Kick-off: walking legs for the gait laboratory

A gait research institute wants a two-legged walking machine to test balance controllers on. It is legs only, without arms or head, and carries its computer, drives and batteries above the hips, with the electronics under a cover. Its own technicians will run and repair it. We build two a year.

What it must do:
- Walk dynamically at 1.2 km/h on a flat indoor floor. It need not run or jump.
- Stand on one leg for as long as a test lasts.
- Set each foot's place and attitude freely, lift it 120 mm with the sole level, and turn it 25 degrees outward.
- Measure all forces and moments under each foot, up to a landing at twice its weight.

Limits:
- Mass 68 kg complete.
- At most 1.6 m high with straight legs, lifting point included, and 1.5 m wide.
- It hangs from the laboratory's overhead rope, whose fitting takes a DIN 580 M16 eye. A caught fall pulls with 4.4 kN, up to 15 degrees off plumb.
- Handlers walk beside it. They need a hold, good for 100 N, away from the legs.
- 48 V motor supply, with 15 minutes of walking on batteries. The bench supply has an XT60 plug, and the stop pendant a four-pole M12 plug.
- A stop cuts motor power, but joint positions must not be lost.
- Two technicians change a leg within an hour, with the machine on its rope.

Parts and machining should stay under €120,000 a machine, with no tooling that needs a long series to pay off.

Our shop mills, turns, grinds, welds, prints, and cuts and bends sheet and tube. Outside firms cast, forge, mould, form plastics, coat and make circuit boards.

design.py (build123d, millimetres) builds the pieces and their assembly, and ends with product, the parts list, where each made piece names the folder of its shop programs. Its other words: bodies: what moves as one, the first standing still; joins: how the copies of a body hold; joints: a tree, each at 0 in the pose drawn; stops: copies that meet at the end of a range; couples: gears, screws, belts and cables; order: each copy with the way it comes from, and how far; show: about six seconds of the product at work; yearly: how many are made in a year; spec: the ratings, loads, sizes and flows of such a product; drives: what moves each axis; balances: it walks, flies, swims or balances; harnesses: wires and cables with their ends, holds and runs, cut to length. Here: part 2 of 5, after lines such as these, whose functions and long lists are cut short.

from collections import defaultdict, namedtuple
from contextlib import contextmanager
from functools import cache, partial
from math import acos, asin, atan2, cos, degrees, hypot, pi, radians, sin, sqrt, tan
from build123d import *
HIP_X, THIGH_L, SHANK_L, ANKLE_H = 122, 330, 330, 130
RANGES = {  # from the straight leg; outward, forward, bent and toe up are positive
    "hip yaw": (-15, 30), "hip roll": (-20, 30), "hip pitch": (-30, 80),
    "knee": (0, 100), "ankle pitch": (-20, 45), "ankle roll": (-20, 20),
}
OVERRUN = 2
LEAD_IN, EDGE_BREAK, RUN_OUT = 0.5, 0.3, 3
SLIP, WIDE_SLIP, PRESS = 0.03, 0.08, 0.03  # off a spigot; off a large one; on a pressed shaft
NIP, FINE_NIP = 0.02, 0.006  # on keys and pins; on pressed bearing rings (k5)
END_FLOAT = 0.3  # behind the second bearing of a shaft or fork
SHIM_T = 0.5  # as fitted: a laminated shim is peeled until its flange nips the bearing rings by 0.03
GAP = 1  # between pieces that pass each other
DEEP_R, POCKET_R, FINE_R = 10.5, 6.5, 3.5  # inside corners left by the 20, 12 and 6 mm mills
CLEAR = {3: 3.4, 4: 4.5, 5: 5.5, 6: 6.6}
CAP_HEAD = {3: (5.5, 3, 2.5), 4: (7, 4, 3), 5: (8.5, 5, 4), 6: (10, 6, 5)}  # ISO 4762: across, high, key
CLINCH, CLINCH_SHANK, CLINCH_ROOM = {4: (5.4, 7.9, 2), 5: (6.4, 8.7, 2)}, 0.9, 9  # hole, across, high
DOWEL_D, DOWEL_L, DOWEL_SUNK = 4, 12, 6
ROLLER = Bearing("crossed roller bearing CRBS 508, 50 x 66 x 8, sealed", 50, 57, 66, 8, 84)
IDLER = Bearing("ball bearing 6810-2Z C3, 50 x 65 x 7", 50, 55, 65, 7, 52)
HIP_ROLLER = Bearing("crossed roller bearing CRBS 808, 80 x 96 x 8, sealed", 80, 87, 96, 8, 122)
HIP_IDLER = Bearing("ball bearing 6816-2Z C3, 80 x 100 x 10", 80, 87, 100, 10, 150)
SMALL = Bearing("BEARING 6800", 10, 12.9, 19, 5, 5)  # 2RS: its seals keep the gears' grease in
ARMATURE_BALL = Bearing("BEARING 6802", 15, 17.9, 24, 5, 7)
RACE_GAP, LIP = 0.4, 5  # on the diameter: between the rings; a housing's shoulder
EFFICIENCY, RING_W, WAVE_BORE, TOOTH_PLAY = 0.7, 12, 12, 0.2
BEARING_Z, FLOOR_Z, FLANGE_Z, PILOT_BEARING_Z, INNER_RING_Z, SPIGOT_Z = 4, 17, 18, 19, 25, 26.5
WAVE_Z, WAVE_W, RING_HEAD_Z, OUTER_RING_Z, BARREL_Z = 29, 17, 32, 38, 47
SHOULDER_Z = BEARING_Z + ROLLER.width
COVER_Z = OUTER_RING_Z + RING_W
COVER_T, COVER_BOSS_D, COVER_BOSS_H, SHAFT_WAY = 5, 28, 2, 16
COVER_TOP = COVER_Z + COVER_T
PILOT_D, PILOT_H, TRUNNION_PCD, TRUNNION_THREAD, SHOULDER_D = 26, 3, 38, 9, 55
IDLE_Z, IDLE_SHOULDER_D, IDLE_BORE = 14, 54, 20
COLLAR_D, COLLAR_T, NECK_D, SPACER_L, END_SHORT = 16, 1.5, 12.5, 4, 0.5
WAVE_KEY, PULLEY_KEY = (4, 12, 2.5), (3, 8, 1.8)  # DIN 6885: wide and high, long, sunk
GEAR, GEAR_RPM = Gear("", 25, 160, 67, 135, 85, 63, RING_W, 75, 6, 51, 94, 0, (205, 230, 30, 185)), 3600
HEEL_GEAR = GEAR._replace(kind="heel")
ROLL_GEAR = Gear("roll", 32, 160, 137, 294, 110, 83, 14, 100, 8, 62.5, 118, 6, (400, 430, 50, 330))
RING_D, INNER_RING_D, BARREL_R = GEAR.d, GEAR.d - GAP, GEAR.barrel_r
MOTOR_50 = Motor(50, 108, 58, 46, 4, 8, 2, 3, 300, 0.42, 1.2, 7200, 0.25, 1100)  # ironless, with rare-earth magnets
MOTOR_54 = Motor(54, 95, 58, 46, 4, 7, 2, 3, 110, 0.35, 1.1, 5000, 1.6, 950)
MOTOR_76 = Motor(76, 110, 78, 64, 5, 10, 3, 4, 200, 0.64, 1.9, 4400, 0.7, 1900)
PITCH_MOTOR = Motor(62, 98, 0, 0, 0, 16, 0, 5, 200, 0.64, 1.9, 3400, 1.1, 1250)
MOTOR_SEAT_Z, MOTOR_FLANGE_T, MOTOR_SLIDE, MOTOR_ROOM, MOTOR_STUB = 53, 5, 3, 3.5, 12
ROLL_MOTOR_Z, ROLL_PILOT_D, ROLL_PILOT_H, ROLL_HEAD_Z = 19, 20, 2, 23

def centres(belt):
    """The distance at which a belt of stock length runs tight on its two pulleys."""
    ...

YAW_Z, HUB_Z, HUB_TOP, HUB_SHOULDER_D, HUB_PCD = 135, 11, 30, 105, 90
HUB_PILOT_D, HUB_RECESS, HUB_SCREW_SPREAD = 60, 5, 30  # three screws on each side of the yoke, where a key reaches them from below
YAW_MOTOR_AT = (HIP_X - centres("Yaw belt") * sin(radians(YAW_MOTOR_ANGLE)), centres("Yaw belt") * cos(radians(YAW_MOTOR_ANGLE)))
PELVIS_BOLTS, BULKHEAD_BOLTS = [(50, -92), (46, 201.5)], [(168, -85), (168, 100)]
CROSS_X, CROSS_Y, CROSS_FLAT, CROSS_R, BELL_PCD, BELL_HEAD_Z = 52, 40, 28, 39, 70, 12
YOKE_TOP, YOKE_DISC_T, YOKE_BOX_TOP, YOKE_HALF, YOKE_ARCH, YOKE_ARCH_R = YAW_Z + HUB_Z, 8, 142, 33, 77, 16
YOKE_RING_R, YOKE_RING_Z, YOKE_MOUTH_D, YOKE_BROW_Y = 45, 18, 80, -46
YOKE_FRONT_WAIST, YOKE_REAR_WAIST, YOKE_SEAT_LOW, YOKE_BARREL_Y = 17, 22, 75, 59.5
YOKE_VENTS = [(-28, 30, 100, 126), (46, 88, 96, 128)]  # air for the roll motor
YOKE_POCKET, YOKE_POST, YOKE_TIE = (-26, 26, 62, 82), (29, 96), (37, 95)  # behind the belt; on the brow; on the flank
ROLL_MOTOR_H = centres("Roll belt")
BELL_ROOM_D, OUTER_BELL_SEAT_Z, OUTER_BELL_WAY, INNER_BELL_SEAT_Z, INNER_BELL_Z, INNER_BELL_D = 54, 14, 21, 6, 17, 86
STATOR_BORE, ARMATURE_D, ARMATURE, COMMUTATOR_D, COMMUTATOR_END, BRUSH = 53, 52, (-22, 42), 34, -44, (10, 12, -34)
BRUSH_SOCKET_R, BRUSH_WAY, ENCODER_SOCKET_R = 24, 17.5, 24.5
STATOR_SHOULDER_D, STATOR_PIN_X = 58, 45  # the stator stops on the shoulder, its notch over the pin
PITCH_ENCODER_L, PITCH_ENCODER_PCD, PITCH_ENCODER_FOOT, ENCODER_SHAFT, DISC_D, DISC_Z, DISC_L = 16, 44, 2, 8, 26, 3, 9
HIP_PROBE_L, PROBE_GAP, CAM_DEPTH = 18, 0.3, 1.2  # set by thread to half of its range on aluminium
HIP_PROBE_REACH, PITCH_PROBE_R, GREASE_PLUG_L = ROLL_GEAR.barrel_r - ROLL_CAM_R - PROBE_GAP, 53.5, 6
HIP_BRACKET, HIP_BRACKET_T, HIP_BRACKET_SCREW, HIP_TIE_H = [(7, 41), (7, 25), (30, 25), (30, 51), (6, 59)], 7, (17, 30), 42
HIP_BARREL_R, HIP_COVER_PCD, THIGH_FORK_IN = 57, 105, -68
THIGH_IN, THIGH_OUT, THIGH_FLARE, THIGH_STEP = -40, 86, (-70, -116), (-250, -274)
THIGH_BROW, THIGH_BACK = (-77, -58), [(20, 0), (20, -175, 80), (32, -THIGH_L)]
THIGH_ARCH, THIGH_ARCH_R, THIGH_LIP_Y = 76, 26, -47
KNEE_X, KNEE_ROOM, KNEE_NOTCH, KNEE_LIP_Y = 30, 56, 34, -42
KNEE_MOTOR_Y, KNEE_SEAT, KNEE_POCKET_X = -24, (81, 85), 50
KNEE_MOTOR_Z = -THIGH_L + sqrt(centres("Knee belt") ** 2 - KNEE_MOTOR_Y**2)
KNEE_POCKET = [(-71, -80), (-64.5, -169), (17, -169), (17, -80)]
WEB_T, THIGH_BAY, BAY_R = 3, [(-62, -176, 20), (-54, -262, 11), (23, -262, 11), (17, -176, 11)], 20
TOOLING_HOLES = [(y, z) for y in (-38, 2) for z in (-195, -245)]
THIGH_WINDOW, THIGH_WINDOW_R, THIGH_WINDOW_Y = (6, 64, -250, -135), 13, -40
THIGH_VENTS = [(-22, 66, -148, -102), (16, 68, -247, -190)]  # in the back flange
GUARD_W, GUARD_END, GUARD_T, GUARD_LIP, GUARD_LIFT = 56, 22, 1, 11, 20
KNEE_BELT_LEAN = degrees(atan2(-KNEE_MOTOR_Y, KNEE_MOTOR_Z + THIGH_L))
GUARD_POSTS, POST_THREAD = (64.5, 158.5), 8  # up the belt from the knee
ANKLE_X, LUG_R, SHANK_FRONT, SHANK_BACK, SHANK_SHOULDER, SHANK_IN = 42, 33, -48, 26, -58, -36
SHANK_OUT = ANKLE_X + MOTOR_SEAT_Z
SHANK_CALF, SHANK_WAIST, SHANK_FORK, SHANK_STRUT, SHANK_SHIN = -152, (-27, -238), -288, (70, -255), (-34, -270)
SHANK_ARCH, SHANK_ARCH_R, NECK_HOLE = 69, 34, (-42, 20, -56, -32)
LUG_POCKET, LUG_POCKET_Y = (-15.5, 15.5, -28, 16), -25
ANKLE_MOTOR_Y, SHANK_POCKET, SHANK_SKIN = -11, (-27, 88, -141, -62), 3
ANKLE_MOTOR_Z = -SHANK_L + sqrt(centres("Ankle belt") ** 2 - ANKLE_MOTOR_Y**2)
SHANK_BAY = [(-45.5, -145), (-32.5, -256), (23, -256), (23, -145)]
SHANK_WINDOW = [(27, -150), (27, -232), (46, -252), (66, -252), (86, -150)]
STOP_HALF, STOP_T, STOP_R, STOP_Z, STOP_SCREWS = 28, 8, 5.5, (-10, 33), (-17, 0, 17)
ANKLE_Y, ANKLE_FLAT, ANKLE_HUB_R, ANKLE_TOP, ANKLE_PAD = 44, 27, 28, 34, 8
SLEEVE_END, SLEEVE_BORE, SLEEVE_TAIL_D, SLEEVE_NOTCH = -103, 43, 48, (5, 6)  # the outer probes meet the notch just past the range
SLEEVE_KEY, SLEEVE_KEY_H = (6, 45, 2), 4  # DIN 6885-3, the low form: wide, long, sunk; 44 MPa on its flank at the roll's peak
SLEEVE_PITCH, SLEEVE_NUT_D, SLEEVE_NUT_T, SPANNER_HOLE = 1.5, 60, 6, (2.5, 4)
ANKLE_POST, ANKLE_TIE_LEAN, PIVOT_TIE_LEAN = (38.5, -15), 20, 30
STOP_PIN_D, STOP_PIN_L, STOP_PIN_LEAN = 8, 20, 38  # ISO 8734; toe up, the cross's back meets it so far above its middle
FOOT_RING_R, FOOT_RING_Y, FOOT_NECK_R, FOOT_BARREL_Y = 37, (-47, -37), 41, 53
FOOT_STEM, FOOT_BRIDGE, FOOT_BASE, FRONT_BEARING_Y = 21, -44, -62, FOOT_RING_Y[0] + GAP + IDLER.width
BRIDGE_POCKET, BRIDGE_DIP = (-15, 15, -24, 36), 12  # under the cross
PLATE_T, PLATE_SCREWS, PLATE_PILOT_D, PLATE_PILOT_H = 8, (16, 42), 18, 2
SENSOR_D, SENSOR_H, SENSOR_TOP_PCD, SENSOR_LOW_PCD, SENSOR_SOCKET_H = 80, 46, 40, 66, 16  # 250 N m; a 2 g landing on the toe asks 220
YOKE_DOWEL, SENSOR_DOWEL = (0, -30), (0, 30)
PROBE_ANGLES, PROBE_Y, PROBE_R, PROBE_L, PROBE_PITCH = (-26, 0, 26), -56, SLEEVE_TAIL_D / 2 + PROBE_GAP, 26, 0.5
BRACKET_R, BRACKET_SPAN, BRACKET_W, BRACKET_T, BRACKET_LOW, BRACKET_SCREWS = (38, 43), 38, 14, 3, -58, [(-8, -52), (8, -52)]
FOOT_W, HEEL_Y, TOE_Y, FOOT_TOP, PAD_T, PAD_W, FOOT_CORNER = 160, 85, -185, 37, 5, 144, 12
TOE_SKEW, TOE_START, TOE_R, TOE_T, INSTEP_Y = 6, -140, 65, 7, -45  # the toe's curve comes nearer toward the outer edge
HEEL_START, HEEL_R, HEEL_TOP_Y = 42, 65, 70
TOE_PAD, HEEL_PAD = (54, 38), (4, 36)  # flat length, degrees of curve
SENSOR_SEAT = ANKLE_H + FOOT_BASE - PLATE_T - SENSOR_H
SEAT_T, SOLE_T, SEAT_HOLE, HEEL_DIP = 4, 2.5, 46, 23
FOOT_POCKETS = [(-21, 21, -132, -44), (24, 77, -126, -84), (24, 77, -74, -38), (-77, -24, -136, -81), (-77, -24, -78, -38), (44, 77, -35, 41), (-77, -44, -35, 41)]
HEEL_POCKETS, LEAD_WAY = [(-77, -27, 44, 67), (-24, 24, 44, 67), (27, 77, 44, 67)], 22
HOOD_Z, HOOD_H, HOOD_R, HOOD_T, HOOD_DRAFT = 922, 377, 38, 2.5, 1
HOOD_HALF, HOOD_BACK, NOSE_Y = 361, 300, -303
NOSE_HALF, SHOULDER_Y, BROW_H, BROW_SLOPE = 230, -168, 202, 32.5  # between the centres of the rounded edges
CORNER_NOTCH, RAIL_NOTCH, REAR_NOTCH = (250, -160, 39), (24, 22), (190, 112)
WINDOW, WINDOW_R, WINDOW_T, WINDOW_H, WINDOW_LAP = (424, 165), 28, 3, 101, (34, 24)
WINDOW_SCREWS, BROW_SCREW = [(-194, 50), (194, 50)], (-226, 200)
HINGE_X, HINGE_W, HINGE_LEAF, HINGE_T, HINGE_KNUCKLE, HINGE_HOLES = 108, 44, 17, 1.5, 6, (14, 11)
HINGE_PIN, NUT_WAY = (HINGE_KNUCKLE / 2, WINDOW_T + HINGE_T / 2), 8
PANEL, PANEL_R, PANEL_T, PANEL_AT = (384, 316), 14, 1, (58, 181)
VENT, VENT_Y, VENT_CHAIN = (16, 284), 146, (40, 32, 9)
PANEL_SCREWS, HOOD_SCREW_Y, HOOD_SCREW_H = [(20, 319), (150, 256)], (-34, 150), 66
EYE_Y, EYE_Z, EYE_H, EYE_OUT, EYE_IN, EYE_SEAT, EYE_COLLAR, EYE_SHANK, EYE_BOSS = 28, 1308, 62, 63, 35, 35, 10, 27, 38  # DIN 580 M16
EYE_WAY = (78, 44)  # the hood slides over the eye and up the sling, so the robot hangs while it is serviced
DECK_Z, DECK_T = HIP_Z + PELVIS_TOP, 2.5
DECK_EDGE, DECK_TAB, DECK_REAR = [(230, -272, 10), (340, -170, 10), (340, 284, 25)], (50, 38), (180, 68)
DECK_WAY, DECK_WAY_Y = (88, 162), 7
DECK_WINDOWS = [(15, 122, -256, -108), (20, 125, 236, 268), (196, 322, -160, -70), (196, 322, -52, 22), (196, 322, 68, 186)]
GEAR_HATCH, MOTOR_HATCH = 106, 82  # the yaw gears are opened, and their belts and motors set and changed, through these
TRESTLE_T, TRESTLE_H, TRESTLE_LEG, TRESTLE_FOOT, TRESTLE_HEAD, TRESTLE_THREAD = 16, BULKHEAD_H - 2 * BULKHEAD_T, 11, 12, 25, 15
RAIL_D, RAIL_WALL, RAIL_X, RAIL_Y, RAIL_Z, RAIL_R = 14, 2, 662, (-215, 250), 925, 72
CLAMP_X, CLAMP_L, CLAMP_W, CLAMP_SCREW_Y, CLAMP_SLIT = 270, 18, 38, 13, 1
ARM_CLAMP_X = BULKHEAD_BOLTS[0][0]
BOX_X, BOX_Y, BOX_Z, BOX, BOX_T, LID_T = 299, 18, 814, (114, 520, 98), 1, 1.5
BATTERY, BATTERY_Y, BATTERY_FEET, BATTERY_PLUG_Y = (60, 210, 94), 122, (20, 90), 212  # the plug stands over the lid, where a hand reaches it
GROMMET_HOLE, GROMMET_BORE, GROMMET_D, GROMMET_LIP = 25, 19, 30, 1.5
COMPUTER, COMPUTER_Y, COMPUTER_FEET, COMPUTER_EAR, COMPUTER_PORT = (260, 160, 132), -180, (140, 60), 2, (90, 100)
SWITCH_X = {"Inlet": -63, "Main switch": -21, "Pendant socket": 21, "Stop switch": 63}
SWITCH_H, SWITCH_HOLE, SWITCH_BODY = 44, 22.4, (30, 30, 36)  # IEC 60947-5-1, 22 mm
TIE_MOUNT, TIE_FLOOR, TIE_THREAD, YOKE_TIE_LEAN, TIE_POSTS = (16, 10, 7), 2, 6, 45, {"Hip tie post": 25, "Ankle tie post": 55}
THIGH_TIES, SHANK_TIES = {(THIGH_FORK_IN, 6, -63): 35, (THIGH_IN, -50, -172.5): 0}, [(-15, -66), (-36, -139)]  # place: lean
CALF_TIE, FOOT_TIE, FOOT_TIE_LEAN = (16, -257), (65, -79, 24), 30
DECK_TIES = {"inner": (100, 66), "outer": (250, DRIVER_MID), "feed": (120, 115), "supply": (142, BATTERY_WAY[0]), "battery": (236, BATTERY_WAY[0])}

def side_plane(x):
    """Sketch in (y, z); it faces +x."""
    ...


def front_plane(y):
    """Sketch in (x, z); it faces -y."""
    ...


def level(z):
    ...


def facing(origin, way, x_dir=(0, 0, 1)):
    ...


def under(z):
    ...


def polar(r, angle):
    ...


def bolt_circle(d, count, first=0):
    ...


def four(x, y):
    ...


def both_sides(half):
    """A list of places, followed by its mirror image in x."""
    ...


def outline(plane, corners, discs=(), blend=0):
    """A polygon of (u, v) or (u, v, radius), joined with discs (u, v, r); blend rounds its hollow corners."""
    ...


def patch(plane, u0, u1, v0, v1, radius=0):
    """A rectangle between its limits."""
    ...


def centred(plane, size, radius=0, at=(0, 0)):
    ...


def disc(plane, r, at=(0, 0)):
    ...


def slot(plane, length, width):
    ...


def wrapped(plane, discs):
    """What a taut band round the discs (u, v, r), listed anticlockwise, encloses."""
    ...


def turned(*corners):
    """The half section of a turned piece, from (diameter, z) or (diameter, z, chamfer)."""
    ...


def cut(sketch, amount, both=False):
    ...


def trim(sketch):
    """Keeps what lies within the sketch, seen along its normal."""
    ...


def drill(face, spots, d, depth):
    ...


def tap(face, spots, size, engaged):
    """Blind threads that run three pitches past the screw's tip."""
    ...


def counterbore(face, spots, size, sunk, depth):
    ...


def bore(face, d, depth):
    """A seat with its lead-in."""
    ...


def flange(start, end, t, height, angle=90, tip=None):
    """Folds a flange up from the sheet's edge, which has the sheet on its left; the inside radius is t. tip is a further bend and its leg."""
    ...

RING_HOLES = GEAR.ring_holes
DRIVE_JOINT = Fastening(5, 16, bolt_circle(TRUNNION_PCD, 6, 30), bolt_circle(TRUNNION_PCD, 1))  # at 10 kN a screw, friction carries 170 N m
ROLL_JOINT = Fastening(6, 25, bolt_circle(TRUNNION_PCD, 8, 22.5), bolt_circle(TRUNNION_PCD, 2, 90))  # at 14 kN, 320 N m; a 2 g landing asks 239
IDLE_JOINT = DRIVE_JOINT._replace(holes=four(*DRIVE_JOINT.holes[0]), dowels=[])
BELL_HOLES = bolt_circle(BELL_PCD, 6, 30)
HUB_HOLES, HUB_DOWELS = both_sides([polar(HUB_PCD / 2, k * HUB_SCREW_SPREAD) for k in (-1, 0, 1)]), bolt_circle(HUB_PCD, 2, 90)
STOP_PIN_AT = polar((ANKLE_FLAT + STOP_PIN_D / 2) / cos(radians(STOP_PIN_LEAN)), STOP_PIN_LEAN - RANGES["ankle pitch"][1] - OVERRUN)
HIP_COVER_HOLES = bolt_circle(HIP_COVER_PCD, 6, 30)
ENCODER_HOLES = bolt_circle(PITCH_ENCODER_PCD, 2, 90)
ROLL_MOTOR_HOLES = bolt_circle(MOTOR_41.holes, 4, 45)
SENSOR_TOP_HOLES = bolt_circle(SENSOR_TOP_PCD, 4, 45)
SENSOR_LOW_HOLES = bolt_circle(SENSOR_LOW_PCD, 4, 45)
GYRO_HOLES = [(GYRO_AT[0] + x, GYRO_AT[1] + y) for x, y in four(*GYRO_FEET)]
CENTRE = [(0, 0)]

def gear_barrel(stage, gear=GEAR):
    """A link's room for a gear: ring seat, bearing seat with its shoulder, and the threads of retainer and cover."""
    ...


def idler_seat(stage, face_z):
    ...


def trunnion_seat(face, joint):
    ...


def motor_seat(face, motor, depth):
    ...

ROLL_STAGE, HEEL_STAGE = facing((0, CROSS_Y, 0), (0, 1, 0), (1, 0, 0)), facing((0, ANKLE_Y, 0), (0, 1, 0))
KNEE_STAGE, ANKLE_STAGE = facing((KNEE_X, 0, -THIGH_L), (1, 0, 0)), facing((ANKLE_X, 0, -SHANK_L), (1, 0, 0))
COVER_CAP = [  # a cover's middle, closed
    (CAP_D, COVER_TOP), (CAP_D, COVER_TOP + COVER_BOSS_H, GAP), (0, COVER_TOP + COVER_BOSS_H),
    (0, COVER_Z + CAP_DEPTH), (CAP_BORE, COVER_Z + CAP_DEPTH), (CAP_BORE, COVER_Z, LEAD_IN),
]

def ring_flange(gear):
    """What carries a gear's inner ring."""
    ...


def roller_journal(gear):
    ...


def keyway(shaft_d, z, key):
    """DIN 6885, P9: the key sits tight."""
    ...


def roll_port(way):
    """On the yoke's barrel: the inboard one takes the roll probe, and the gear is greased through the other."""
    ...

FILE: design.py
def make_hip_yoke():
    """Hollow top for the roll motor, gear barrel behind the cross, bearing ring in front of it."""
    front, reach = facing((0, -CROSS_Y, 0), (0, -1, 0), (1, 0, 0)), 2 * ROLL_GEAR.barrel_r
    inside, nose, seat, brim = CROSS_Y + GAP, -CROSS_Y - YOKE_RING_Z, CROSS_Y + MOTOR_SEAT_Z + ROLL_GEAR.rise, YOKE_TOP - YOKE_DISC_T
    tunnel = (MOTOR_50.d + MOTOR_ROOM) / 2 + LEAD_IN
    roll, pitch = radians(RANGES["hip roll"][1] + OVERRUN), radians(OVERRUN - RANGES["hip pitch"][0])
    bevel = [(x, (HIP_BARREL_R + x * sin(roll)) / cos(roll)) for x in (YOKE_FRONT_WAIST, YOKE_HALF)]  # the roll stop
    facet = [((THIGH_BACK[0][0] - z * sin(pitch)) / cos(pitch), z) for z in (-BARREL_R, -reach)]  # the pitch stop
    with BuildPart() as yoke:
        front_half = [(YOKE_FRONT_WAIST, 0), *bevel, (YOKE_HALF, YOKE_BOX_TOP)]
        extrude(outline(front_plane(inside), both_sides(front_half), [(0, 0, YOKE_RING_R)], DEEP_R), inside - nose)
        neck_half = [(YOKE_REAR_WAIST, 0), (YOKE_REAR_WAIST, YOKE_ARCH - DEEP_R), (YOKE_HALF, YOKE_ARCH), (YOKE_HALF, YOKE_BOX_TOP)]
        extrude(outline(front_plane(YOKE_BARREL_Y), both_sides(neck_half), [(0, 0, YOKE_RING_R)], DEEP_R), YOKE_BARREL_Y - inside)
        rear_half = [(YOKE_HALF, 0), (YOKE_HALF, YOKE_BOX_TOP)]
        extrude(outline(front_plane(seat), both_sides(rear_half), [(0, 0, ROLL_GEAR.barrel_r)], DEEP_R), seat - YOKE_BARREL_Y)
        cut(patch(side_plane(0), -inside, inside, -YOKE_ARCH, YOKE_ARCH, YOKE_ARCH_R), reach, both=True)
        cut(outline(side_plane(0), [(nose, YOKE_RING_R + LIP), (YOKE_BROW_Y, bevel[1][1], 2 * DEEP_R), (YOKE_BROW_Y, YOKE_TOP), (nose, YOKE_TOP)]), reach, both=True)
        cut(outline(side_plane(0), [*facet, (inside, -reach)]), reach, both=True)
        cut(patch(front_plane(seat), -reach, reach, -reach, YOKE_SEAT_LOW), MOTOR_SEAT_Z - BARREL_Z)
        for vent in YOKE_VENTS:
            cut(patch(side_plane(0), *vent, DEEP_R), reach, both=True)
        revolve(turned(
            (0, brim), (HUB_SHOULDER_D, brim), (HUB_SHOULDER_D, YOKE_TOP), (HUB_PILOT_D - WIDE_SLIP, YOKE_TOP),
            (HUB_PILOT_D - WIDE_SLIP, YOKE_TOP + PILOT_H, LEAD_IN), (0, YOKE_TOP + PILOT_H)), Axis.Z)
        drill(level(YOKE_TOP), HUB_HOLES, CLEAR[5], YOKE_DISC_T)
        drill(level(YOKE_TOP), HUB_DOWELS, DOWEL_D - 0.01, YOKE_DISC_T)
        motor_seat(facing((0, seat, ROLL_MOTOR_H), (0, 1, 0)), MOTOR_50, seat - inside)
        cut(outline(front_plane(inside), both_sides([(tunnel, ROLL_MOTOR_H - tunnel, tunnel - LIP), (tunnel, ROLL_MOTOR_H + tunnel, DEEP_R)])), inside - nose)
        gear_barrel(ROLL_STAGE, ROLL_GEAR)
        drill(ROLL_STAGE.offset(FLOOR_Z + ROLL_GEAR.lift + RUN_OUT), CENTRE, ROLL_GEAR.d + GAP, RUN_OUT)  # for the boring bar
        bore(front.offset(YOKE_RING_Z), YOKE_MOUTH_D, YOKE_RING_Z - SHOULDER_Z)
        idler_seat(front, SHOULDER_Z)
        cut(patch(front_plane(seat), *YOKE_POCKET, POCKET_R), seat - YOKE_BARREL_Y - LIP)
        for way in (1, -1):
            drill(roll_port(way), CENTRE, 5, HIP_PROBE_REACH + GAP)
            tap(facing((way * YOKE_HALF, *YOKE_TIE), (way, 0, 0)), CENTRE, 3, TIE_THREAD)
        tap(front_plane(YOKE_BROW_Y), both_sides([YOKE_POST]), 3, TIE_THREAD)
    return yoke.part


def make_hip_cross():
    """Housing of the pitch motor, with the roll trunnions' seats on its flanks."""
    y, z = CROSS_Y - FINE_R, CROSS_FLAT - GAP
    with BuildPart() as cross:
        extrude(wrapped(side_plane(0), [(y, -z, FINE_R), (y, z, FINE_R), (0, 0, CROSS_R), (-y, z, FINE_R), (-y, -z, FINE_R), (0, 0, CROSS_R)]), CROSS_X, both=True)
        for way in (1, -1):
            end = facing((way * CROSS_X, 0, 0), (way, 0, 0), (0, -1, 0))
            if way > 0:
                bore(end, STATOR_SHOULDER_D, CROSS_X)
            else:
                bore(end, PITCH_MOTOR.d, CROSS_X + PITCH_MOTOR.length / 2)
            tap(end, BELL_HOLES, 4, 8)
            flank, joint = facing((0, way * CROSS_Y, 0), (0, way, 0), (1, 0, 0)), ROLL_JOINT if way > 0 else IDLE_JOINT
            trunnion_seat(flank, joint)
            drill(flank, joint.holes, joint.screw, CROSS_Y / 2)
        drill(ROLL_STAGE, [(STATOR_PIN_X, 0)], DOWEL_D - 0.01, DOWEL_L)
    return cross.part


def bell_mouth(pilot, seat_z, bearing, way, play=0):
    """The motor side of an end bell: bearing seat, room for the windings, pilot and journal."""
    return [
        (way, seat_z + bearing.width + play), (bearing.seat, seat_z + bearing.width + play), (bearing.seat, seat_z, LEAD_IN),
        (BELL_ROOM_D, seat_z), (BELL_ROOM_D, -PILOT_H), (pilot - SLIP, -PILOT_H, LEAD_IN), (pilot - SLIP, 0),
        (HIP_ROLLER.journal, 0, LEAD_IN),
    ]


def make_outer_bell():
    with BuildPart() as bell:
        revolve(turned(
            *bell_mouth(STATOR_SHOULDER_D, OUTER_BELL_SEAT_Z, ARMATURE_BALL, OUTER_BELL_WAY), (HIP_ROLLER.journal, SHOULDER_Z),
            (INNER_RING_D, SHOULDER_Z), *ring_flange(GEAR), (OUTER_BELL_WAY, SPIGOT_Z, LEAD_IN)), Axis.Z)
        counterbore(level(SPIGOT_Z), BELL_HOLES, 4, SPIGOT_Z - BELL_HEAD_Z, SPIGOT_Z)
        tap(level(INNER_RING_Z), RING_HOLES, 4, 7)
    return bell.part


def make_inner_bell():
    shoulder = BEARING_Z + HIP_IDLER.width
    with BuildPart() as bell:
        revolve(turned(
            *bell_mouth(PITCH_MOTOR.d, INNER_BELL_SEAT_Z, SMALL, SHAFT_WAY, END_FLOAT), (HIP_IDLER.journal, shoulder), (INNER_BELL_D, shoulder),
            (INNER_BELL_D, INNER_BELL_Z, LEAD_IN), (SHAFT_WAY, INNER_BELL_Z)), Axis.Z)
        counterbore(level(INNER_BELL_Z), BELL_HOLES, 4, INNER_BELL_Z - BELL_HEAD_Z, INNER_BELL_Z)
        drill(level(INNER_BELL_Z), [(BRUSH_SOCKET_R, 0)], BRUSH_WAY, INNER_BELL_Z + PILOT_H)
        drill(level(INNER_BELL_Z), ENCODER_HOLES, 3, INNER_BELL_Z - INNER_BELL_SEAT_Z)
        tap(level(INNER_BELL_Z), four(*HIP_BRACKET_SCREW), 3, 5)  # a pair for either leg
    return bell.part


def make_hip_bracket():
    """Stands on the inner bell, up along +y: it holds the pitch probe, and the ties that keep the hip's loops off their plugs."""
    with BuildPart() as bracket:
        extrude(outline(level(0), both_sides([(*corner, FINE_R) for corner in HIP_BRACKET])), HIP_BRACKET_T)
        top = level(HIP_BRACKET_T)
        drill(top, both_sides([HIP_BRACKET_SCREW]), CLEAR[3], HIP_BRACKET_T)
        drill(top, both_sides([(BRUSH_SOCKET_R, HIP_TIE_H)]), 3, HIP_BRACKET_T)
        drill(top, [(0, PITCH_PROBE_R)], 5, HIP_BRACKET_T)
    return bracket.part


def make_pitch_cover():
    """Its long spigot clamps the crossed roller bearing's outer ring through a shim."""
    spigot, relief, nose = HIP_ROLLER.seat - WIDE_SLIP, HIP_ROLLER.outside - LIP - GAP, SHOULDER_Z + SHIM_T
    with BuildPart() as cover:
        revolve(turned(
            (RING_D, OUTER_RING_Z + LIP, LEAD_IN), (relief, OUTER_RING_Z + LIP), (relief, nose), (spigot, nose, LEAD_IN), (spigot, BARREL_Z),
            (2 * HIP_BARREL_R, BARREL_Z, LEAD_IN), (2 * HIP_BARREL_R, COVER_TOP, LEAD_IN), *COVER_CAP, (RING_D, COVER_Z)), Axis.Z)
        drill(level(COVER_TOP), RING_HOLES + HIP_COVER_HOLES, CLEAR[4], COVER_TOP - BARREL_Z)
    return cover.part


def make_pitch_shaft(stock=0):
    """About the hip's centre, the gear's end toward +z; stock is what the pressed seats keep for grinding."""
    inner, outer, wave = -CROSS_X - INNER_BELL_SEAT_Z, CROSS_X + OUTER_BELL_SEAT_Z, CROSS_X + WAVE_Z
    tail, end, step = -CROSS_X - INNER_BELL_Z - DISC_Z - DISC_L, wave + WAVE_W - END_SHORT, inner - SMALL.width - GAP
    small, seat, large = (d + stock for d in (SMALL.journal, PITCH_MOTOR.shaft + PRESS, ARMATURE_BALL.journal))
    collar = ARMATURE_BALL.split
    with BuildPart() as shaft:
        revolve(turned(
            (0, tail), (ENCODER_SHAFT, tail, LEAD_IN), (ENCODER_SHAFT, step), (small, step, LEAD_IN), (small, inner),
            (NECK_D, inner), (NECK_D, COMMUTATOR_END), (seat, COMMUTATOR_END, LEAD_IN), (seat, ARMATURE[1]), (collar, ARMATURE[1]),
            (collar, outer), (large, outer), (large, wave, EDGE_BREAK), (WAVE_BORE - SLIP, wave),
            (WAVE_BORE - SLIP, end, LEAD_IN), (0, end)), Axis.Z)
        keyway(WAVE_BORE, wave + WAVE_W / 2, WAVE_KEY)
        tap(level(end), CENTRE, PITCH_MOTOR.end, 8.5)
    return shaft.part


# ================================================================ made pieces: thigh and shank
@cache
def make_left_thigh():
    """An I-beam forked at both ends, with a pocket for the knee motor and a window in its front flange."""
    hip_out, hip_in = (facing((way * CROSS_X, 0, 0), (way, 0, 0), (0, -1, 0)) for way in (1, -1))
    knee_out, knee_in = KNEE_STAGE, facing((-KNEE_X, 0, -THIGH_L), (-1, 0, 0))
    top, low, knee_face, arm = 2 * HIP_BARREL_R, -THIGH_L - 2 * BARREL_R, KNEE_X + BARREL_Z, -KNEE_X - IDLE_Z
    fork, cleft, motor = CROSS_X + GAP, KNEE_X + GAP, (KNEE_MOTOR_Y, KNEE_MOTOR_Z)
    with BuildPart() as thigh:
        side_view = [(THIGH_LIP_Y + LIP, 0), (THIGH_LIP_Y + LIP, THIGH_BROW[1]), (*THIGH_BROW, FINE_R), (GAP - BARREL_R, -THIGH_L), *THIGH_BACK[::-1]]
        extrude(outline(side_plane(THIGH_FORK_IN), side_view, [(0, 0, HIP_BARREL_R), (0, -THIGH_L, BARREL_R)], DEEP_R), THIGH_OUT - THIGH_FORK_IN)
        trim(outline(front_plane(0), [
            (THIGH_FORK_IN, top), (THIGH_FORK_IN, THIGH_FLARE[0]), (THIGH_IN, THIGH_FLARE[1], 2 * BAY_R),
            (THIGH_IN, THIGH_STEP[0], BAY_R), (arm, THIGH_STEP[1]), (arm, low), (THIGH_OUT, low), (THIGH_OUT, top)]))
        cut(patch(side_plane(knee_face), -top, top, low, THIGH_STEP[1]), top)
        extrude(disc(side_plane(THIGH_OUT), HIP_BARREL_R), CROSS_X + BARREL_Z - THIGH_OUT)
        # Hip fork: the brow passes under the yoke's ring.
        cut(patch(front_plane(THIGH_LIP_Y), -fork, fork, -THIGH_ARCH, top, THIGH_ARCH_R), -top)
        cut(patch(front_plane(THIGH_LIP_Y), -fork, fork, THIGH_BROW[1] - GAP, top, DEEP_R), top)
        # Knee fork.
        cut(patch(front_plane(KNEE_LIP_Y), -cleft, cleft, low, KNEE_ROOM - THIGH_L, DEEP_R), -top)
        cut(patch(front_plane(KNEE_LIP_Y), -cleft, cleft, low, KNEE_NOTCH - THIGH_L, STOP_R), top)
        # Motor pocket, open inboard, and the seat of the motor's flange.
        cut(outline(side_plane(KNEE_POCKET_X), [(*corner, DEEP_R) for corner in KNEE_POCKET]), THIGH_FORK_IN - KNEE_POCKET_X)
        cut(centred(side_plane(KNEE_X + MOTOR_SEAT_Z), KNEE_SEAT, FINE_R, motor), LIP)
        motor_seat(facing((KNEE_X + MOTOR_SEAT_Z, *motor), (1, 0, 0)), MOTOR_76, KNEE_X + MOTOR_SEAT_Z - KNEE_POCKET_X)
        # Bays on both sides of the web, and the window.
        for way in (1, -1):
            cut(outline(side_plane(way * WEB_T / 2), THIGH_BAY), way * top)
        drill(side_plane(WEB_T / 2), TOOLING_HOLES, 8.5, WEB_T)
        cut(patch(front_plane(THIGH_WINDOW_Y), *THIGH_WINDOW, THIGH_WINDOW_R), top)
        for vent in THIGH_VENTS:
            cut(patch(front_plane(KNEE_MOTOR_Y), *vent, THIGH_WINDOW_R), -top)
        # Bearing and gear seats.
        bore(hip_out.offset(BARREL_Z), HIP_ROLLER.seat, BARREL_Z - BEARING_Z)
        drill(hip_out.offset(BEARING_Z), CENTRE, HIP_ROLLER.outside - LIP, BEARING_Z)
        bore(hip_in.offset(-THIGH_FORK_IN - CROSS_X), HIP_IDLER.seat, -THIGH_FORK_IN - CROSS_X - BEARING_Z + END_FLOAT)
        drill(hip_in.offset(BEARING_Z), CENTRE, HIP_IDLER.outside - LIP, BEARING_Z)
        cut(patch(side_plane(THIGH_FORK_IN), 0, top, 0, top), CAM_DEPTH)  # for the pitch probe
        tap(hip_out.offset(BARREL_Z), HIP_COVER_HOLES, 4, 8)
        gear_barrel(knee_out)
        idler_seat(knee_in, IDLE_Z)
        tap(knee_out.offset(THIGH_OUT - KNEE_X), [polar(r, KNEE_BELT_LEAN) for r in GUARD_POSTS], 4, POST_THREAD)
        for spot in THIGH_TIES:
            tap(facing(spot, (-1, 0, 0)), CENTRE, 3, TIE_THREAD)
    return thigh.part


def make_right_thigh():
    return mirror(make_left_thigh(), Plane.YZ)


@cache
def make_left_shank():
    """Knee lug, a box for the ankle motor that is open behind, a windowed I-beam and the ankle fork."""
    ankle_out, ankle_in = ANKLE_STAGE, facing((-ANKLE_X, 0, -SHANK_L), (-1, 0, 0))
    top, low, arm = 2 * BARREL_R, -SHANK_L - 2 * BARREL_R, -ANKLE_X - IDLE_Z
    fork, seat = ANKLE_X + GAP, SHANK_FRONT + STOP_T
    with BuildPart() as shank:
        side_view = [
            (0, LUG_R - LIP), (SHANK_FRONT, -STOP_Z[0]), (SHANK_FRONT, SHANK_CALF, 4 * BAY_R), (*SHANK_SHIN, 2 * BAY_R),
            (SHANK_SHIN[0], -SHANK_L), (SHANK_BACK, -SHANK_L), (SHANK_BACK, 0)]
        extrude(outline(side_plane(arm), side_view, [(0, 0, LUG_R), (0, -SHANK_L, BARREL_R)], BAY_R), SHANK_OUT - arm)
        trim(outline(front_plane(0), [
            (-KNEE_X, top), (-KNEE_X, SHANK_SHOULDER), (SHANK_IN, SHANK_SHOULDER), (SHANK_IN, SHANK_CALF), (*SHANK_WAIST, 2 * BAY_R),
            (arm, SHANK_FORK, BAY_R), (arm, low), (SHANK_STRUT[0], low), (*SHANK_STRUT, BAY_R), (SHANK_OUT, SHANK_POCKET[2]),
            (SHANK_OUT, SHANK_SHOULDER, LIP), (KNEE_X, SHANK_SHOULDER), (KNEE_X, top)]))
        extrude(disc(ankle_out, BARREL_R), BARREL_Z)
        cut(patch(front_plane(0), -fork, fork, low, SHANK_ARCH - SHANK_L, SHANK_ARCH_R), top, both=True)
        cut(patch(front_plane(SHANK_FRONT + SHANK_SKIN), *SHANK_POCKET, DEEP_R), -top)
        motor_seat(facing((SHANK_OUT, ANKLE_MOTOR_Y, ANKLE_MOTOR_Z), (1, 0, 0)), MOTOR_54, SHANK_OUT - SHANK_IN)
        for way in (1, -1):
            cut(outline(side_plane(way * WEB_T / 2), [(*corner, DEEP_R) for corner in SHANK_BAY]), way * SHANK_OUT)
        cut(outline(front_plane(0), [(*corner, POCKET_R) for corner in SHANK_WINDOW]), top, both=True)
        cut(patch(side_plane(0), *NECK_HOLE, DEEP_R), KNEE_X, both=True)
        cut(patch(front_plane(LUG_POCKET_Y), *LUG_POCKET, DEEP_R), -top)
        # The knee stop lies in a step that takes its blow.
        cut(patch(front_plane(seat), -top, top, STOP_Z[0], top), top)
        tap(front_plane(seat), [(x, 0) for x in STOP_SCREWS], 5, 9)
        for way in (1, -1):
            trunnion_seat(facing((way * KNEE_X, 0, 0), (way, 0, 0)), DRIVE_JOINT if way > 0 else IDLE_JOINT)
        drill(side_plane(KNEE_X), CENTRE, PILOT_D, 2 * KNEE_X)
        gear_barrel(ankle_out)
        idler_seat(ankle_in, IDLE_Z)
        drill(side_plane(-fork), [(STOP_PIN_AT[0], STOP_PIN_AT[1] - SHANK_L)], STOP_PIN_D - NIP, IDLE_Z)
        tap(facing((CALF_TIE[0], SHANK_BACK, CALF_TIE[1]), (0, 1, 0)), CENTRE, 3, TIE_THREAD)
        for spot in SHANK_TIES:
            tap(facing((SHANK_IN, *spot), (-1, 0, 0)), CENTRE, 3, TIE_THREAD)
    return shank.part


def make_right_shank():
    return mirror(make_left_shank(), Plane.YZ)


def make_knee_stop():
    """Meets the thigh just past the straight knee; drawn on its seat, up along +y."""
    with BuildPart() as stop:
        extrude(patch(level(0), -STOP_HALF, STOP_HALF, *STOP_Z, STOP_R), STOP_T)
        counterbore(level(STOP_T), [(x, 0) for x in STOP_SCREWS], 5, CAP_HEAD[5][1], STOP_T)
    return stop.part


def make_belt_cover():
    """Drawn lying on its outer face, from the knee's axis along +x to the motor's."""
    half, length = GUARD_W / 2 - 2 * GUARD_T, centres("Knee belt")
    edge = [(-GUARD_END, half - GUARD_END / 2, DEEP_R), (-DEEP_R, half), (length + DEEP_R, half), (length + GUARD_END, half - GUARD_END / 2, DEEP_R)]
    with BuildPart() as cover:
        extrude(outline(level(0), edge + [(x, -y, *radius) for x, y, *radius in reversed(edge)]), GUARD_T)
        flange((0, -half), (length, -half), GUARD_T, GUARD_LIP)
        flange((length, half), (0, half), GUARD_T, GUARD_LIP)
        drill(level(GUARD_T), [(x, 0) for x in GUARD_POSTS], CLEAR[4], GUARD_T)
    return cover.part


# ================================================================ made pieces: ankle and foot
KEYWAY_FLOOR = ROLLER.bore / 2 - SLEEVE_KEY[2]
KEYWAY_TOP, KEYWAY_END = KEYWAY_FLOOR + SLEEVE_KEY_H + TOOTH_PLAY, SLEEVE_KEY[1] - ANKLE_Y - ANKLE_FLAT + END_FLOAT


def make_ankle_cross():
    """Bored fore and aft for the motor sleeve, with the pitch trunnions' seats on its sides."""
    with BuildPart() as cross:
        extrude(outline(front_plane(0), both_sides([
            (ANKLE_PAD, -ANKLE_HUB_R - GAP), (ANKLE_X, -ANKLE_FLAT), (ANKLE_X, ANKLE_FLAT), (ANKLE_PAD, ANKLE_TOP)])), ANKLE_FLAT, both=True)
        extrude(disc(front_plane(ANKLE_Y), ANKLE_HUB_R), ANKLE_Y - ANKLE_FLAT)
        bore(facing((0, ANKLE_Y, 0), (0, 1, 0)), ROLLER.bore, ANKLE_Y + ANKLE_FLAT)
        for way in (1, -1):
            trunnion_seat(facing((way * ANKLE_X, 0, 0), (way, 0, 0)), DRIVE_JOINT)  # alike, to serve either leg
        cut(patch(front_plane(ANKLE_Y), -SLEEVE_KEY[0] / 2, SLEEVE_KEY[0] / 2, 0, KEYWAY_TOP), ANKLE_Y + ANKLE_FLAT)
        tap(front_plane(-ANKLE_FLAT), both_sides([ANKLE_POST]), 3, TIE_THREAD)
    return cross.part

def make_ankle_sleeve():
    """Holds the roll motor, carries both roll bearings and the gear's inner ring; the probes read its notch. Its key is pushed in from the front."""
    barrel, tail = ROLLER.bore - SLIP, SLEEVE_END + SLEEVE_NOTCH[1]
    with BuildPart() as sleeve:
        revolve(turned(
            (SLEEVE_BORE, SLEEVE_END, LEAD_IN), (SLEEVE_TAIL_D, SLEEVE_END, EDGE_BREAK), (SLEEVE_TAIL_D, tail), (barrel, tail + GAP),
            (barrel, GAP), (ROLLER.journal, BEARING_Z), *roller_journal(HEEL_GEAR), *ring_flange(HEEL_GEAR),
            (ROLL_PILOT_D, SPIGOT_Z), (ROLL_PILOT_D, ROLL_MOTOR_Z), (SLEEVE_BORE, ROLL_MOTOR_Z)), Axis.Z)
        counterbore(level(SPIGOT_Z), ROLL_MOTOR_HOLES, 3, SPIGOT_Z - ROLL_HEAD_Z, SPIGOT_Z - ROLL_MOTOR_Z)
        drill(level(INNER_RING_Z), RING_HOLES, 4, INNER_RING_Z - FLANGE_Z)
        cut(slot(facing((KEYWAY_FLOOR, 0, SLEEVE_END), (1, 0, 0)), 2 * (KEYWAY_END - SLEEVE_END), SLEEVE_KEY[0]), SLEEVE_KEY_H)
        cut(patch(level(SLEEVE_END), -ROLLER.bore, 0, -SLEEVE_NOTCH[0] / 2, SLEEVE_NOTCH[0] / 2), SLEEVE_NOTCH[1])
    return sleeve.part


def make_sleeve_nut(bore_d=ROLLER.bore):
    """M50 x 1.5, for a pin spanner: it draws both inner rings, their spacers and the cross against the sleeve's shoulder."""
    mouth = (ROLLER.bore - bore_d) / 2 + EDGE_BREAK
    with BuildPart() as nut:
        revolve(turned(
            (bore_d, 0, mouth), (IDLER.split, 0), (SLEEVE_NUT_D, GAP), (SLEEVE_NUT_D, SLEEVE_NUT_T, LEAD_IN), (bore_d, SLEEVE_NUT_T, mouth)), Axis.Z)
        drill(level(SLEEVE_NUT_T), bolt_circle((ROLLER.bore + SLEEVE_NUT_D) / 2, 4, 45), *SPANNER_HOLE)
    return nut.part


def make_foot_yoke():
    """Gear barrel at the heel and bearing ring in front, on a narrow base that clears the shank's fork."""
    stem, back, inside = both_sides([(FOOT_STEM, FOOT_BASE), (FOOT_STEM, 0)]), ANKLE_Y + BARREL_Z, ANKLE_Y + GAP
    with BuildPart() as yoke:
        for y0, y1, r in ((FOOT_RING_Y[0], inside, FOOT_RING_R), (inside, FOOT_BARREL_Y, FOOT_NECK_R), (FOOT_BARREL_Y, back, BARREL_R)):
            extrude(outline(front_plane(y1), stem, [(0, 0, r)], DEEP_R), y1 - y0)
        cut(patch(side_plane(0), FOOT_RING_Y[1], inside, FOOT_BRIDGE, 2 * BARREL_R, POCKET_R), BARREL_R, both=True)
        cut(outline(side_plane(0), [(FOOT_BARREL_Y, FOOT_BASE), (back, FOOT_BASE), (back, -BARREL_R - GAP)]), BARREL_R, both=True)
        cut(patch(level(FOOT_BRIDGE), *BRIDGE_POCKET, DEEP_R), -BRIDGE_DIP)
        gear_barrel(HEEL_STAGE)
        bore(front_plane(FOOT_RING_Y[0]), IDLER.seat, IDLER.width + GAP + END_FLOAT)
        drill(front_plane(FOOT_RING_Y[0]), CENTRE, IDLER.outside - LIP, FOOT_RING_Y[1] - FOOT_RING_Y[0])
        bore(under(FOOT_BASE), PLATE_PILOT_D, PLATE_PILOT_H + GAP)
        tap(under(FOOT_BASE), four(*PLATE_SCREWS), 5, 12)
        drill(level(FOOT_BASE + DOWEL_SUNK + GAP), [YOKE_DOWEL], DOWEL_D - 0.01, DOWEL_SUNK + GAP)
        tap(front_plane(FOOT_RING_Y[0]), BRACKET_SCREWS, 3, 5)
    return yoke.part


def make_sensor_plate():
    pilot = PLATE_PILOT_D - SLIP
    with BuildPart() as plate:
        extrude(patch(level(0), -FOOT_STEM, FOOT_STEM, FOOT_RING_Y[0], -FOOT_RING_Y[0], FINE_R), PLATE_T)
        revolve(turned((0, -PLATE_PILOT_H), (pilot, -PLATE_PILOT_H, LEAD_IN), (pilot, PLATE_T + PLATE_PILOT_H, LEAD_IN), (0, PLATE_T + PLATE_PILOT_H)), Axis.Z)
        counterbore(level(PLATE_T), SENSOR_TOP_HOLES, 5, CAP_HEAD[5][1] + EDGE_BREAK, PLATE_T)
        drill(level(PLATE_T), four(*PLATE_SCREWS), CLEAR[5], PLATE_T)
        drill(level(PLATE_T), [YOKE_DOWEL, SENSOR_DOWEL], DOWEL_D + 0.02, PLATE_T)
    return plate.part


def make_probe_bracket():
    """Drawn about the roll axis on the yoke's front face, up along +y."""
    inner, outer = BRACKET_R
    with BuildPart() as bracket:
        extrude(disc(level(0), outer), BRACKET_W)
        trim(outline(level(0), [(0, 0), polar(2 * outer, -90 - BRACKET_SPAN), polar(2 * outer, BRACKET_SPAN - 90)]))
        tip = polar(outer, BRACKET_SPAN - 90)
        extrude(outline(level(0), [*both_sides([(FOOT_STEM - LIP, BRACKET_LOW, FINE_R), tip])]), BRACKET_T)
        drill(level(BRACKET_W), CENTRE, 2 * inner, BRACKET_W)
        drill(level(BRACKET_T), BRACKET_SCREWS, CLEAR[3], BRACKET_T)
        for angle in PROBE_ANGLES:
            drill(facing((*polar(outer, angle - 90), FOOT_RING_Y[0] - PROBE_Y), (*polar(1, angle - 90), 0)), CENTRE, 5, 2 * (outer - inner))
    return bracket.part


def toe_profile():
    """The foot's side view ahead of the sensor: falling instep and upturned toe."""
    centre, reach = Vector(TOE_START, PAD_T + TOE_R), TOE_START - TOE_Y
    upper = TOE_R - TOE_T
    to_instep = Vector(INSTEP_Y, FOOT_TOP) - centre
    meet = centre + Vector(*polar(upper, degrees(atan2(to_instep.Y, to_instep.X) - acos(upper / to_instep.length))))
    tip_low, tip_high = ((TOE_Y, centre.Y - sqrt(r**2 - reach**2)) for r in (TOE_R, upper))
    with BuildSketch(Plane.YZ.rotated((0, 0, TOE_SKEW))) as profile:
        with BuildLine():
            RadiusArc(tip_low, (TOE_START, PAD_T), -TOE_R)
            Polyline((TOE_START, PAD_T), (2 * HEEL_Y, PAD_T), (2 * HEEL_Y, FOOT_TOP), (INSTEP_Y, FOOT_TOP), meet)
            RadiusArc(meet, tip_high, upper)
            Line(tip_high, tip_low)
        make_face()
    return profile.sketch


def heel_profile():
    tip = (HEEL_Y, PAD_T + HEEL_R - sqrt(HEEL_R**2 - (HEEL_Y - HEEL_START) ** 2))
    with BuildSketch(Plane.YZ) as profile:
        with BuildLine():
            RadiusArc((HEEL_START, PAD_T), tip, -HEEL_R)
            Polyline(tip, (HEEL_TOP_Y, FOOT_TOP), (2 * TOE_Y, FOOT_TOP), (2 * TOE_Y, PAD_T), (HEEL_START, PAD_T))
        make_face()
    return profile.sketch


@cache
def make_left_foot():
    """A ribbed, boat-shaped frame round the force sensor."""
    half = FOOT_W / 2
    toe = [(x, TOE_Y / cos(radians(TOE_SKEW)) + x * tan(radians(TOE_SKEW)) + LEAD_IN, FOOT_CORNER) for x in (-half, half)]
    with BuildPart() as foot:
        extrude(outline(level(PAD_T), [*toe, (half, HEEL_Y - LEAD_IN, FOOT_CORNER), (-half, HEEL_Y - LEAD_IN, FOOT_CORNER)]), FOOT_TOP - PAD_T)
        trim(toe_profile())
        trim(heel_profile())
        for pocket in FOOT_POCKETS:
            cut(patch(level(PAD_T + SOLE_T), *pocket, POCKET_R), FOOT_TOP)
        for pocket in HEEL_POCKETS:
            cut(patch(level(FOOT_TOP), *pocket, POCKET_R), -HEEL_DIP)
        bore(level(FOOT_TOP), SENSOR_D + GAP, FOOT_TOP - SENSOR_SEAT)
        cut(patch(level(SENSOR_SEAT), -LEAD_WAY / 2, LEAD_WAY / 2, -SENSOR_D, 0), FOOT_TOP)
        drill(level(SENSOR_SEAT - SEAT_T), CENTRE, SENSOR_D - GAP, SENSOR_SEAT)
        drill(level(SENSOR_SEAT), CENTRE, SEAT_HOLE, SEAT_T)
        drill(level(SENSOR_SEAT), SENSOR_LOW_HOLES, CLEAR[5], SEAT_T)
        drill(level(SENSOR_SEAT), [SENSOR_DOWEL], DOWEL_D + 0.02, SEAT_T)
        cut(centred(Plane(FOOT_TIE), (LEAD_WAY, 2 * LEAD_WAY), POCKET_R), FOOT_TOP)
        tap(Plane(FOOT_TIE), CENTRE, 3, TIE_THREAD)
    return foot.part


def make_right_foot():
    return mirror(make_left_foot(), Plane.YZ)


def sole_pad(radius, flat, angle):
    """Rubber sheet that lies flat along -y and curves up along +y."""
    centre = Vector(0, PAD_T + radius)
    with BuildPart() as pad:
        with BuildSketch(Plane.YZ):
            with BuildLine():
                low, high = CenterArc(centre, radius + PAD_T, -90, angle), CenterArc(centre, radius, -90, angle)
                Line(low @ 1, high @ 1)
                Polyline((0, PAD_T), (-flat, PAD_T), (-flat, 0), (0, 0))
            make_face()
        extrude(amount=PAD_W / 2, both=True)
    return pad.part


def make_toe_pad():
    return sole_pad(TOE_R, *TOE_PAD)


def make_heel_pad():
    return sole_pad(HEEL_R, *HEEL_PAD)


# ================================================================ made pieces: hood
def hood_face(origin, way):
    """A drafted outer face of the hood; its y runs up from the lower edge."""
    normal = Vector(*way, 0) * cos(radians(HOOD_DRAFT)) + Vector(0, 0, sin(radians(HOOD_DRAFT)))
    return facing((*origin, 0), normal, (-way[1], way[0], 0))


NOSE = hood_face((0, NOSE_Y), (0, -1))
FLANK = {side: hood_face((side * HOOD_HALF, 0), (side, 0)) for side in (1, -1)}
HINGE_H = WINDOW_H + WINDOW[1] / 2 + GAP


def hinge_holes(way):
    """On the hood above the hinge line, or on the window below it."""
    return [(x + dx, HINGE_H + way * HINGE_HOLES[1]) for x in (-HINGE_X, HINGE_X) for dx in (-HINGE_HOLES[0], HINGE_HOLES[0])]


def hood_body(inset=0, low=0):
    """The hood's outside, or with inset its inside, from low upward."""
    sunk = 2 * HOOD_R
    core = HOOD_R / cos(radians(HOOD_DRAFT)) - sunk * tan(radians(HOOD_DRAFT))
    brow = Plane((0, NOSE_Y + HOOD_R + BROW_H * tan(radians(HOOD_DRAFT)), BROW_H), z_dir=(0, *polar(1, 180 - BROW_SLOPE)))
    with BuildPart() as body:
        plan = both_sides([(NOSE_HALF, NOSE_Y + core), (HOOD_HALF - core, SHOULDER_Y), (HOOD_HALF - core, HOOD_BACK - core)])
        extrude(outline(level(-sunk), plan), HOOD_H - HOOD_R + sunk, taper=HOOD_DRAFT)
        split(bisect_by=brow, keep=Keep.BOTTOM)
        offset(amount=HOOD_R - inset, kind=Kind.ARC)
        split(bisect_by=level(low), keep=Keep.TOP)
    return body.part


def window_way():
    return centred(NOSE, [size - 2 * lap for size, lap in zip(WINDOW, WINDOW_LAP)], DEEP_R, (0, WINDOW_H))


def eye_way():
    return slot(Plane((0, EYE_Y, HOOD_H)), *EYE_WAY)


def rim_notches():
    """Each reaches from its sketch down to the rim: the front corners, the rear rail's ways and the way to the switches."""
    (x, y, height), (width, rail_h) = CORNER_NOTCH, RAIL_NOTCH
    far, near = HOOD_HALF + DEEP_R, NOSE_Y - DEEP_R
    corner = [(x, near), (x + HOOD_R, near), (far, y - 2 * HOOD_R), (far, y), (far - HOOD_R, y), (x, near + 2 * HOOD_R)]
    switches = centred(level(REAR_NOTCH[1]), (REAR_NOTCH[0], HOOD_R), at=(0, HOOD_BACK))
    return [switches] + [way for side in FLANK for way in (
        outline(level(height), [(side * u, v) for u, v in corner]), centred(level(rail_h), (HOOD_R, width), at=(side * HOOD_HALF, RAIL_Y[1])))]


def hood_holes():
    """Face, places and diameter. A chain of holes opens the wall behind each of the panels' slots."""
    d, pitch, count = VENT_CHAIN
    holes = [(NOSE, [*hinge_holes(1), BROW_SCREW], CLEAR[3]), (NOSE, hinge_holes(-1) + WINDOW_SCREWS, NUT_WAY)]
    for side, flank in FLANK.items():
        vents = [(side * PANEL_AT[0] + way * VENT_Y, PANEL_AT[1] + (k - count // 2) * pitch) for way in (1, -1) for k in range(count)]
        holes += [(flank, panel_holes(side), CLEAR[4]), (flank, vents, d)]
    return holes


def make_hood():
    outside, room = hood_body(), hood_body(HOOD_T, -GAP)
    with BuildPart() as hood:
        add(outside)
        add(room, mode=Mode.SUBTRACT)
        for way in (window_way(), eye_way()):
            cut(way, 2 * HOOD_T, both=True)
        for way in rim_notches():
            cut(way, -HOOD_H)
        for holes in hood_holes():
            drill(*holes, 2 * HOOD_T)
    return hood.part


def panel_holes(side):
    return [(side * y, h) for y, h in PANEL_SCREWS + [(y, HOOD_SCREW_H) for y in HOOD_SCREW_Y]]


def side_panel(side):
    with BuildPart() as panel:
        extrude(centred(level(0), PANEL, PANEL_R, (side * PANEL_AT[0], PANEL_AT[1])), PANEL_T)
        for way in (1, -1):
            cut(slot(facing((side * PANEL_AT[0] + way * VENT_Y, PANEL_AT[1], 0), (0, 0, 1), (0, 1, 0)), VENT[1], VENT[0]), PANEL_T)
        drill(level(PANEL_T), panel_holes(side), CLEAR[4], PANEL_T)
    return panel.part


def make_left_panel():
    return side_panel(1)


def make_right_panel():
    return side_panel(-1)


def make_window():
    with BuildPart() as window:
        extrude(centred(level(0), WINDOW, WINDOW_R, (0, WINDOW_H)), WINDOW_T)
        drill(level(WINDOW_T), WINDOW_SCREWS + hinge_holes(-1), CLEAR[3], WINDOW_T)
    return window.part


# ================================================================ made pieces: frame
CLAMP_HOLES = [(0, -CLAMP_SCREW_Y), (0, CLAMP_SCREW_Y)]
CLAMP_BOLT_Y = [y + dy for y in RAIL_Y for _, dy in CLAMP_HOLES]
COMPUTER_HOLES = [(x, COMPUTER_Y + y) for x, y in four(*COMPUTER_FEET)]
TRESTLE_TOP = facing((EYE_Y, TRESTLE_H, 0), (0, 1, 0), (1, 0, 0))
SWITCH_FACE = facing((0, DECK_EDGE[-1][1] + 3 * DECK_T, SWITCH_H), (0, 1, 0), (1, 0, 0))


def make_deck():
    """The body's floor, with tabs for the hood and a rear flange for switches and sockets."""
    edge, back = DECK_EDGE[-1][:2]
    bend_h = DECK_Z - HOOD_Z + 2 * DECK_T
    root = HOOD_HALF - bend_h * tan(radians(HOOD_DRAFT)) - (HOOD_T + 2 * DECK_T) / cos(radians(HOOD_DRAFT))
    with BuildPart() as deck:
        extrude(outline(level(0), both_sides(DECK_EDGE)), DECK_T)
        for side, flank in FLANK.items():
            for y in HOOD_SCREW_Y:
                y0, y1 = y - side * DECK_TAB[0] / 2, y + side * DECK_TAB[0] / 2
                extrude(patch(level(0), side * edge, side * root, y0, y1), DECK_T)
                flange((side * root, y0), (side * root, y1), DECK_T, DECK_TAB[1], 90 + HOOD_DRAFT)
                drill(Plane(Pos(0, 0, HOOD_Z - DECK_Z) * flank.location), [(side * y, HOOD_SCREW_H)], CLINCH[4][0], HOOD_T + 2 * DECK_T)
        extrude(patch(level(0), -DECK_REAR[0] / 2, DECK_REAR[0] / 2, back, back + DECK_T), DECK_T)
        flange((DECK_REAR[0] / 2, back + DECK_T), (-DECK_REAR[0] / 2, back + DECK_T), DECK_T, DECK_REAR[1])
        drill(SWITCH_FACE, [(x, 0) for x in SWITCH_X.values()], SWITCH_HOLE, DECK_T)
        for x0, x1, y0, y1 in [*DECK_WINDOWS, *[(-x1, -x0, y0, y1) for x0, x1, y0, y1 in DECK_WINDOWS]]:
            cut(patch(level(0), x0, x1, y0, y1, DEEP_R), DECK_T)
        cut(centred(level(0), DECK_WAY, DEEP_R, (0, DECK_WAY_Y)), DECK_T)
        top = level(DECK_T)
        drill(top, both_sides([(HIP_X, 0)]), GEAR_HATCH, DECK_T)
        drill(top, both_sides([YAW_MOTOR_AT]), MOTOR_HATCH, DECK_T)
        drill(top, both_sides(PELVIS_BOLTS + BULKHEAD_BOLTS), CLEAR[6], DECK_T)
        drill(top, both_sides([(x, y) for x in (ARM_CLAMP_X, CLAMP_X) for y in CLAMP_BOLT_Y]), CLEAR[5], DECK_T)
        drill(top, COMPUTER_HOLES, CLEAR[4], DECK_T)
        drill(top, GYRO_HOLES, CLINCH[4][0], DECK_T)
        drill(top, both_sides([(BOX_X, BATTERY_PLUG_Y)]), GROMMET_HOLE, DECK_T)
        drill(top, both_sides(DECK_TIES.values()), CLEAR[3], DECK_T)
    return deck.part
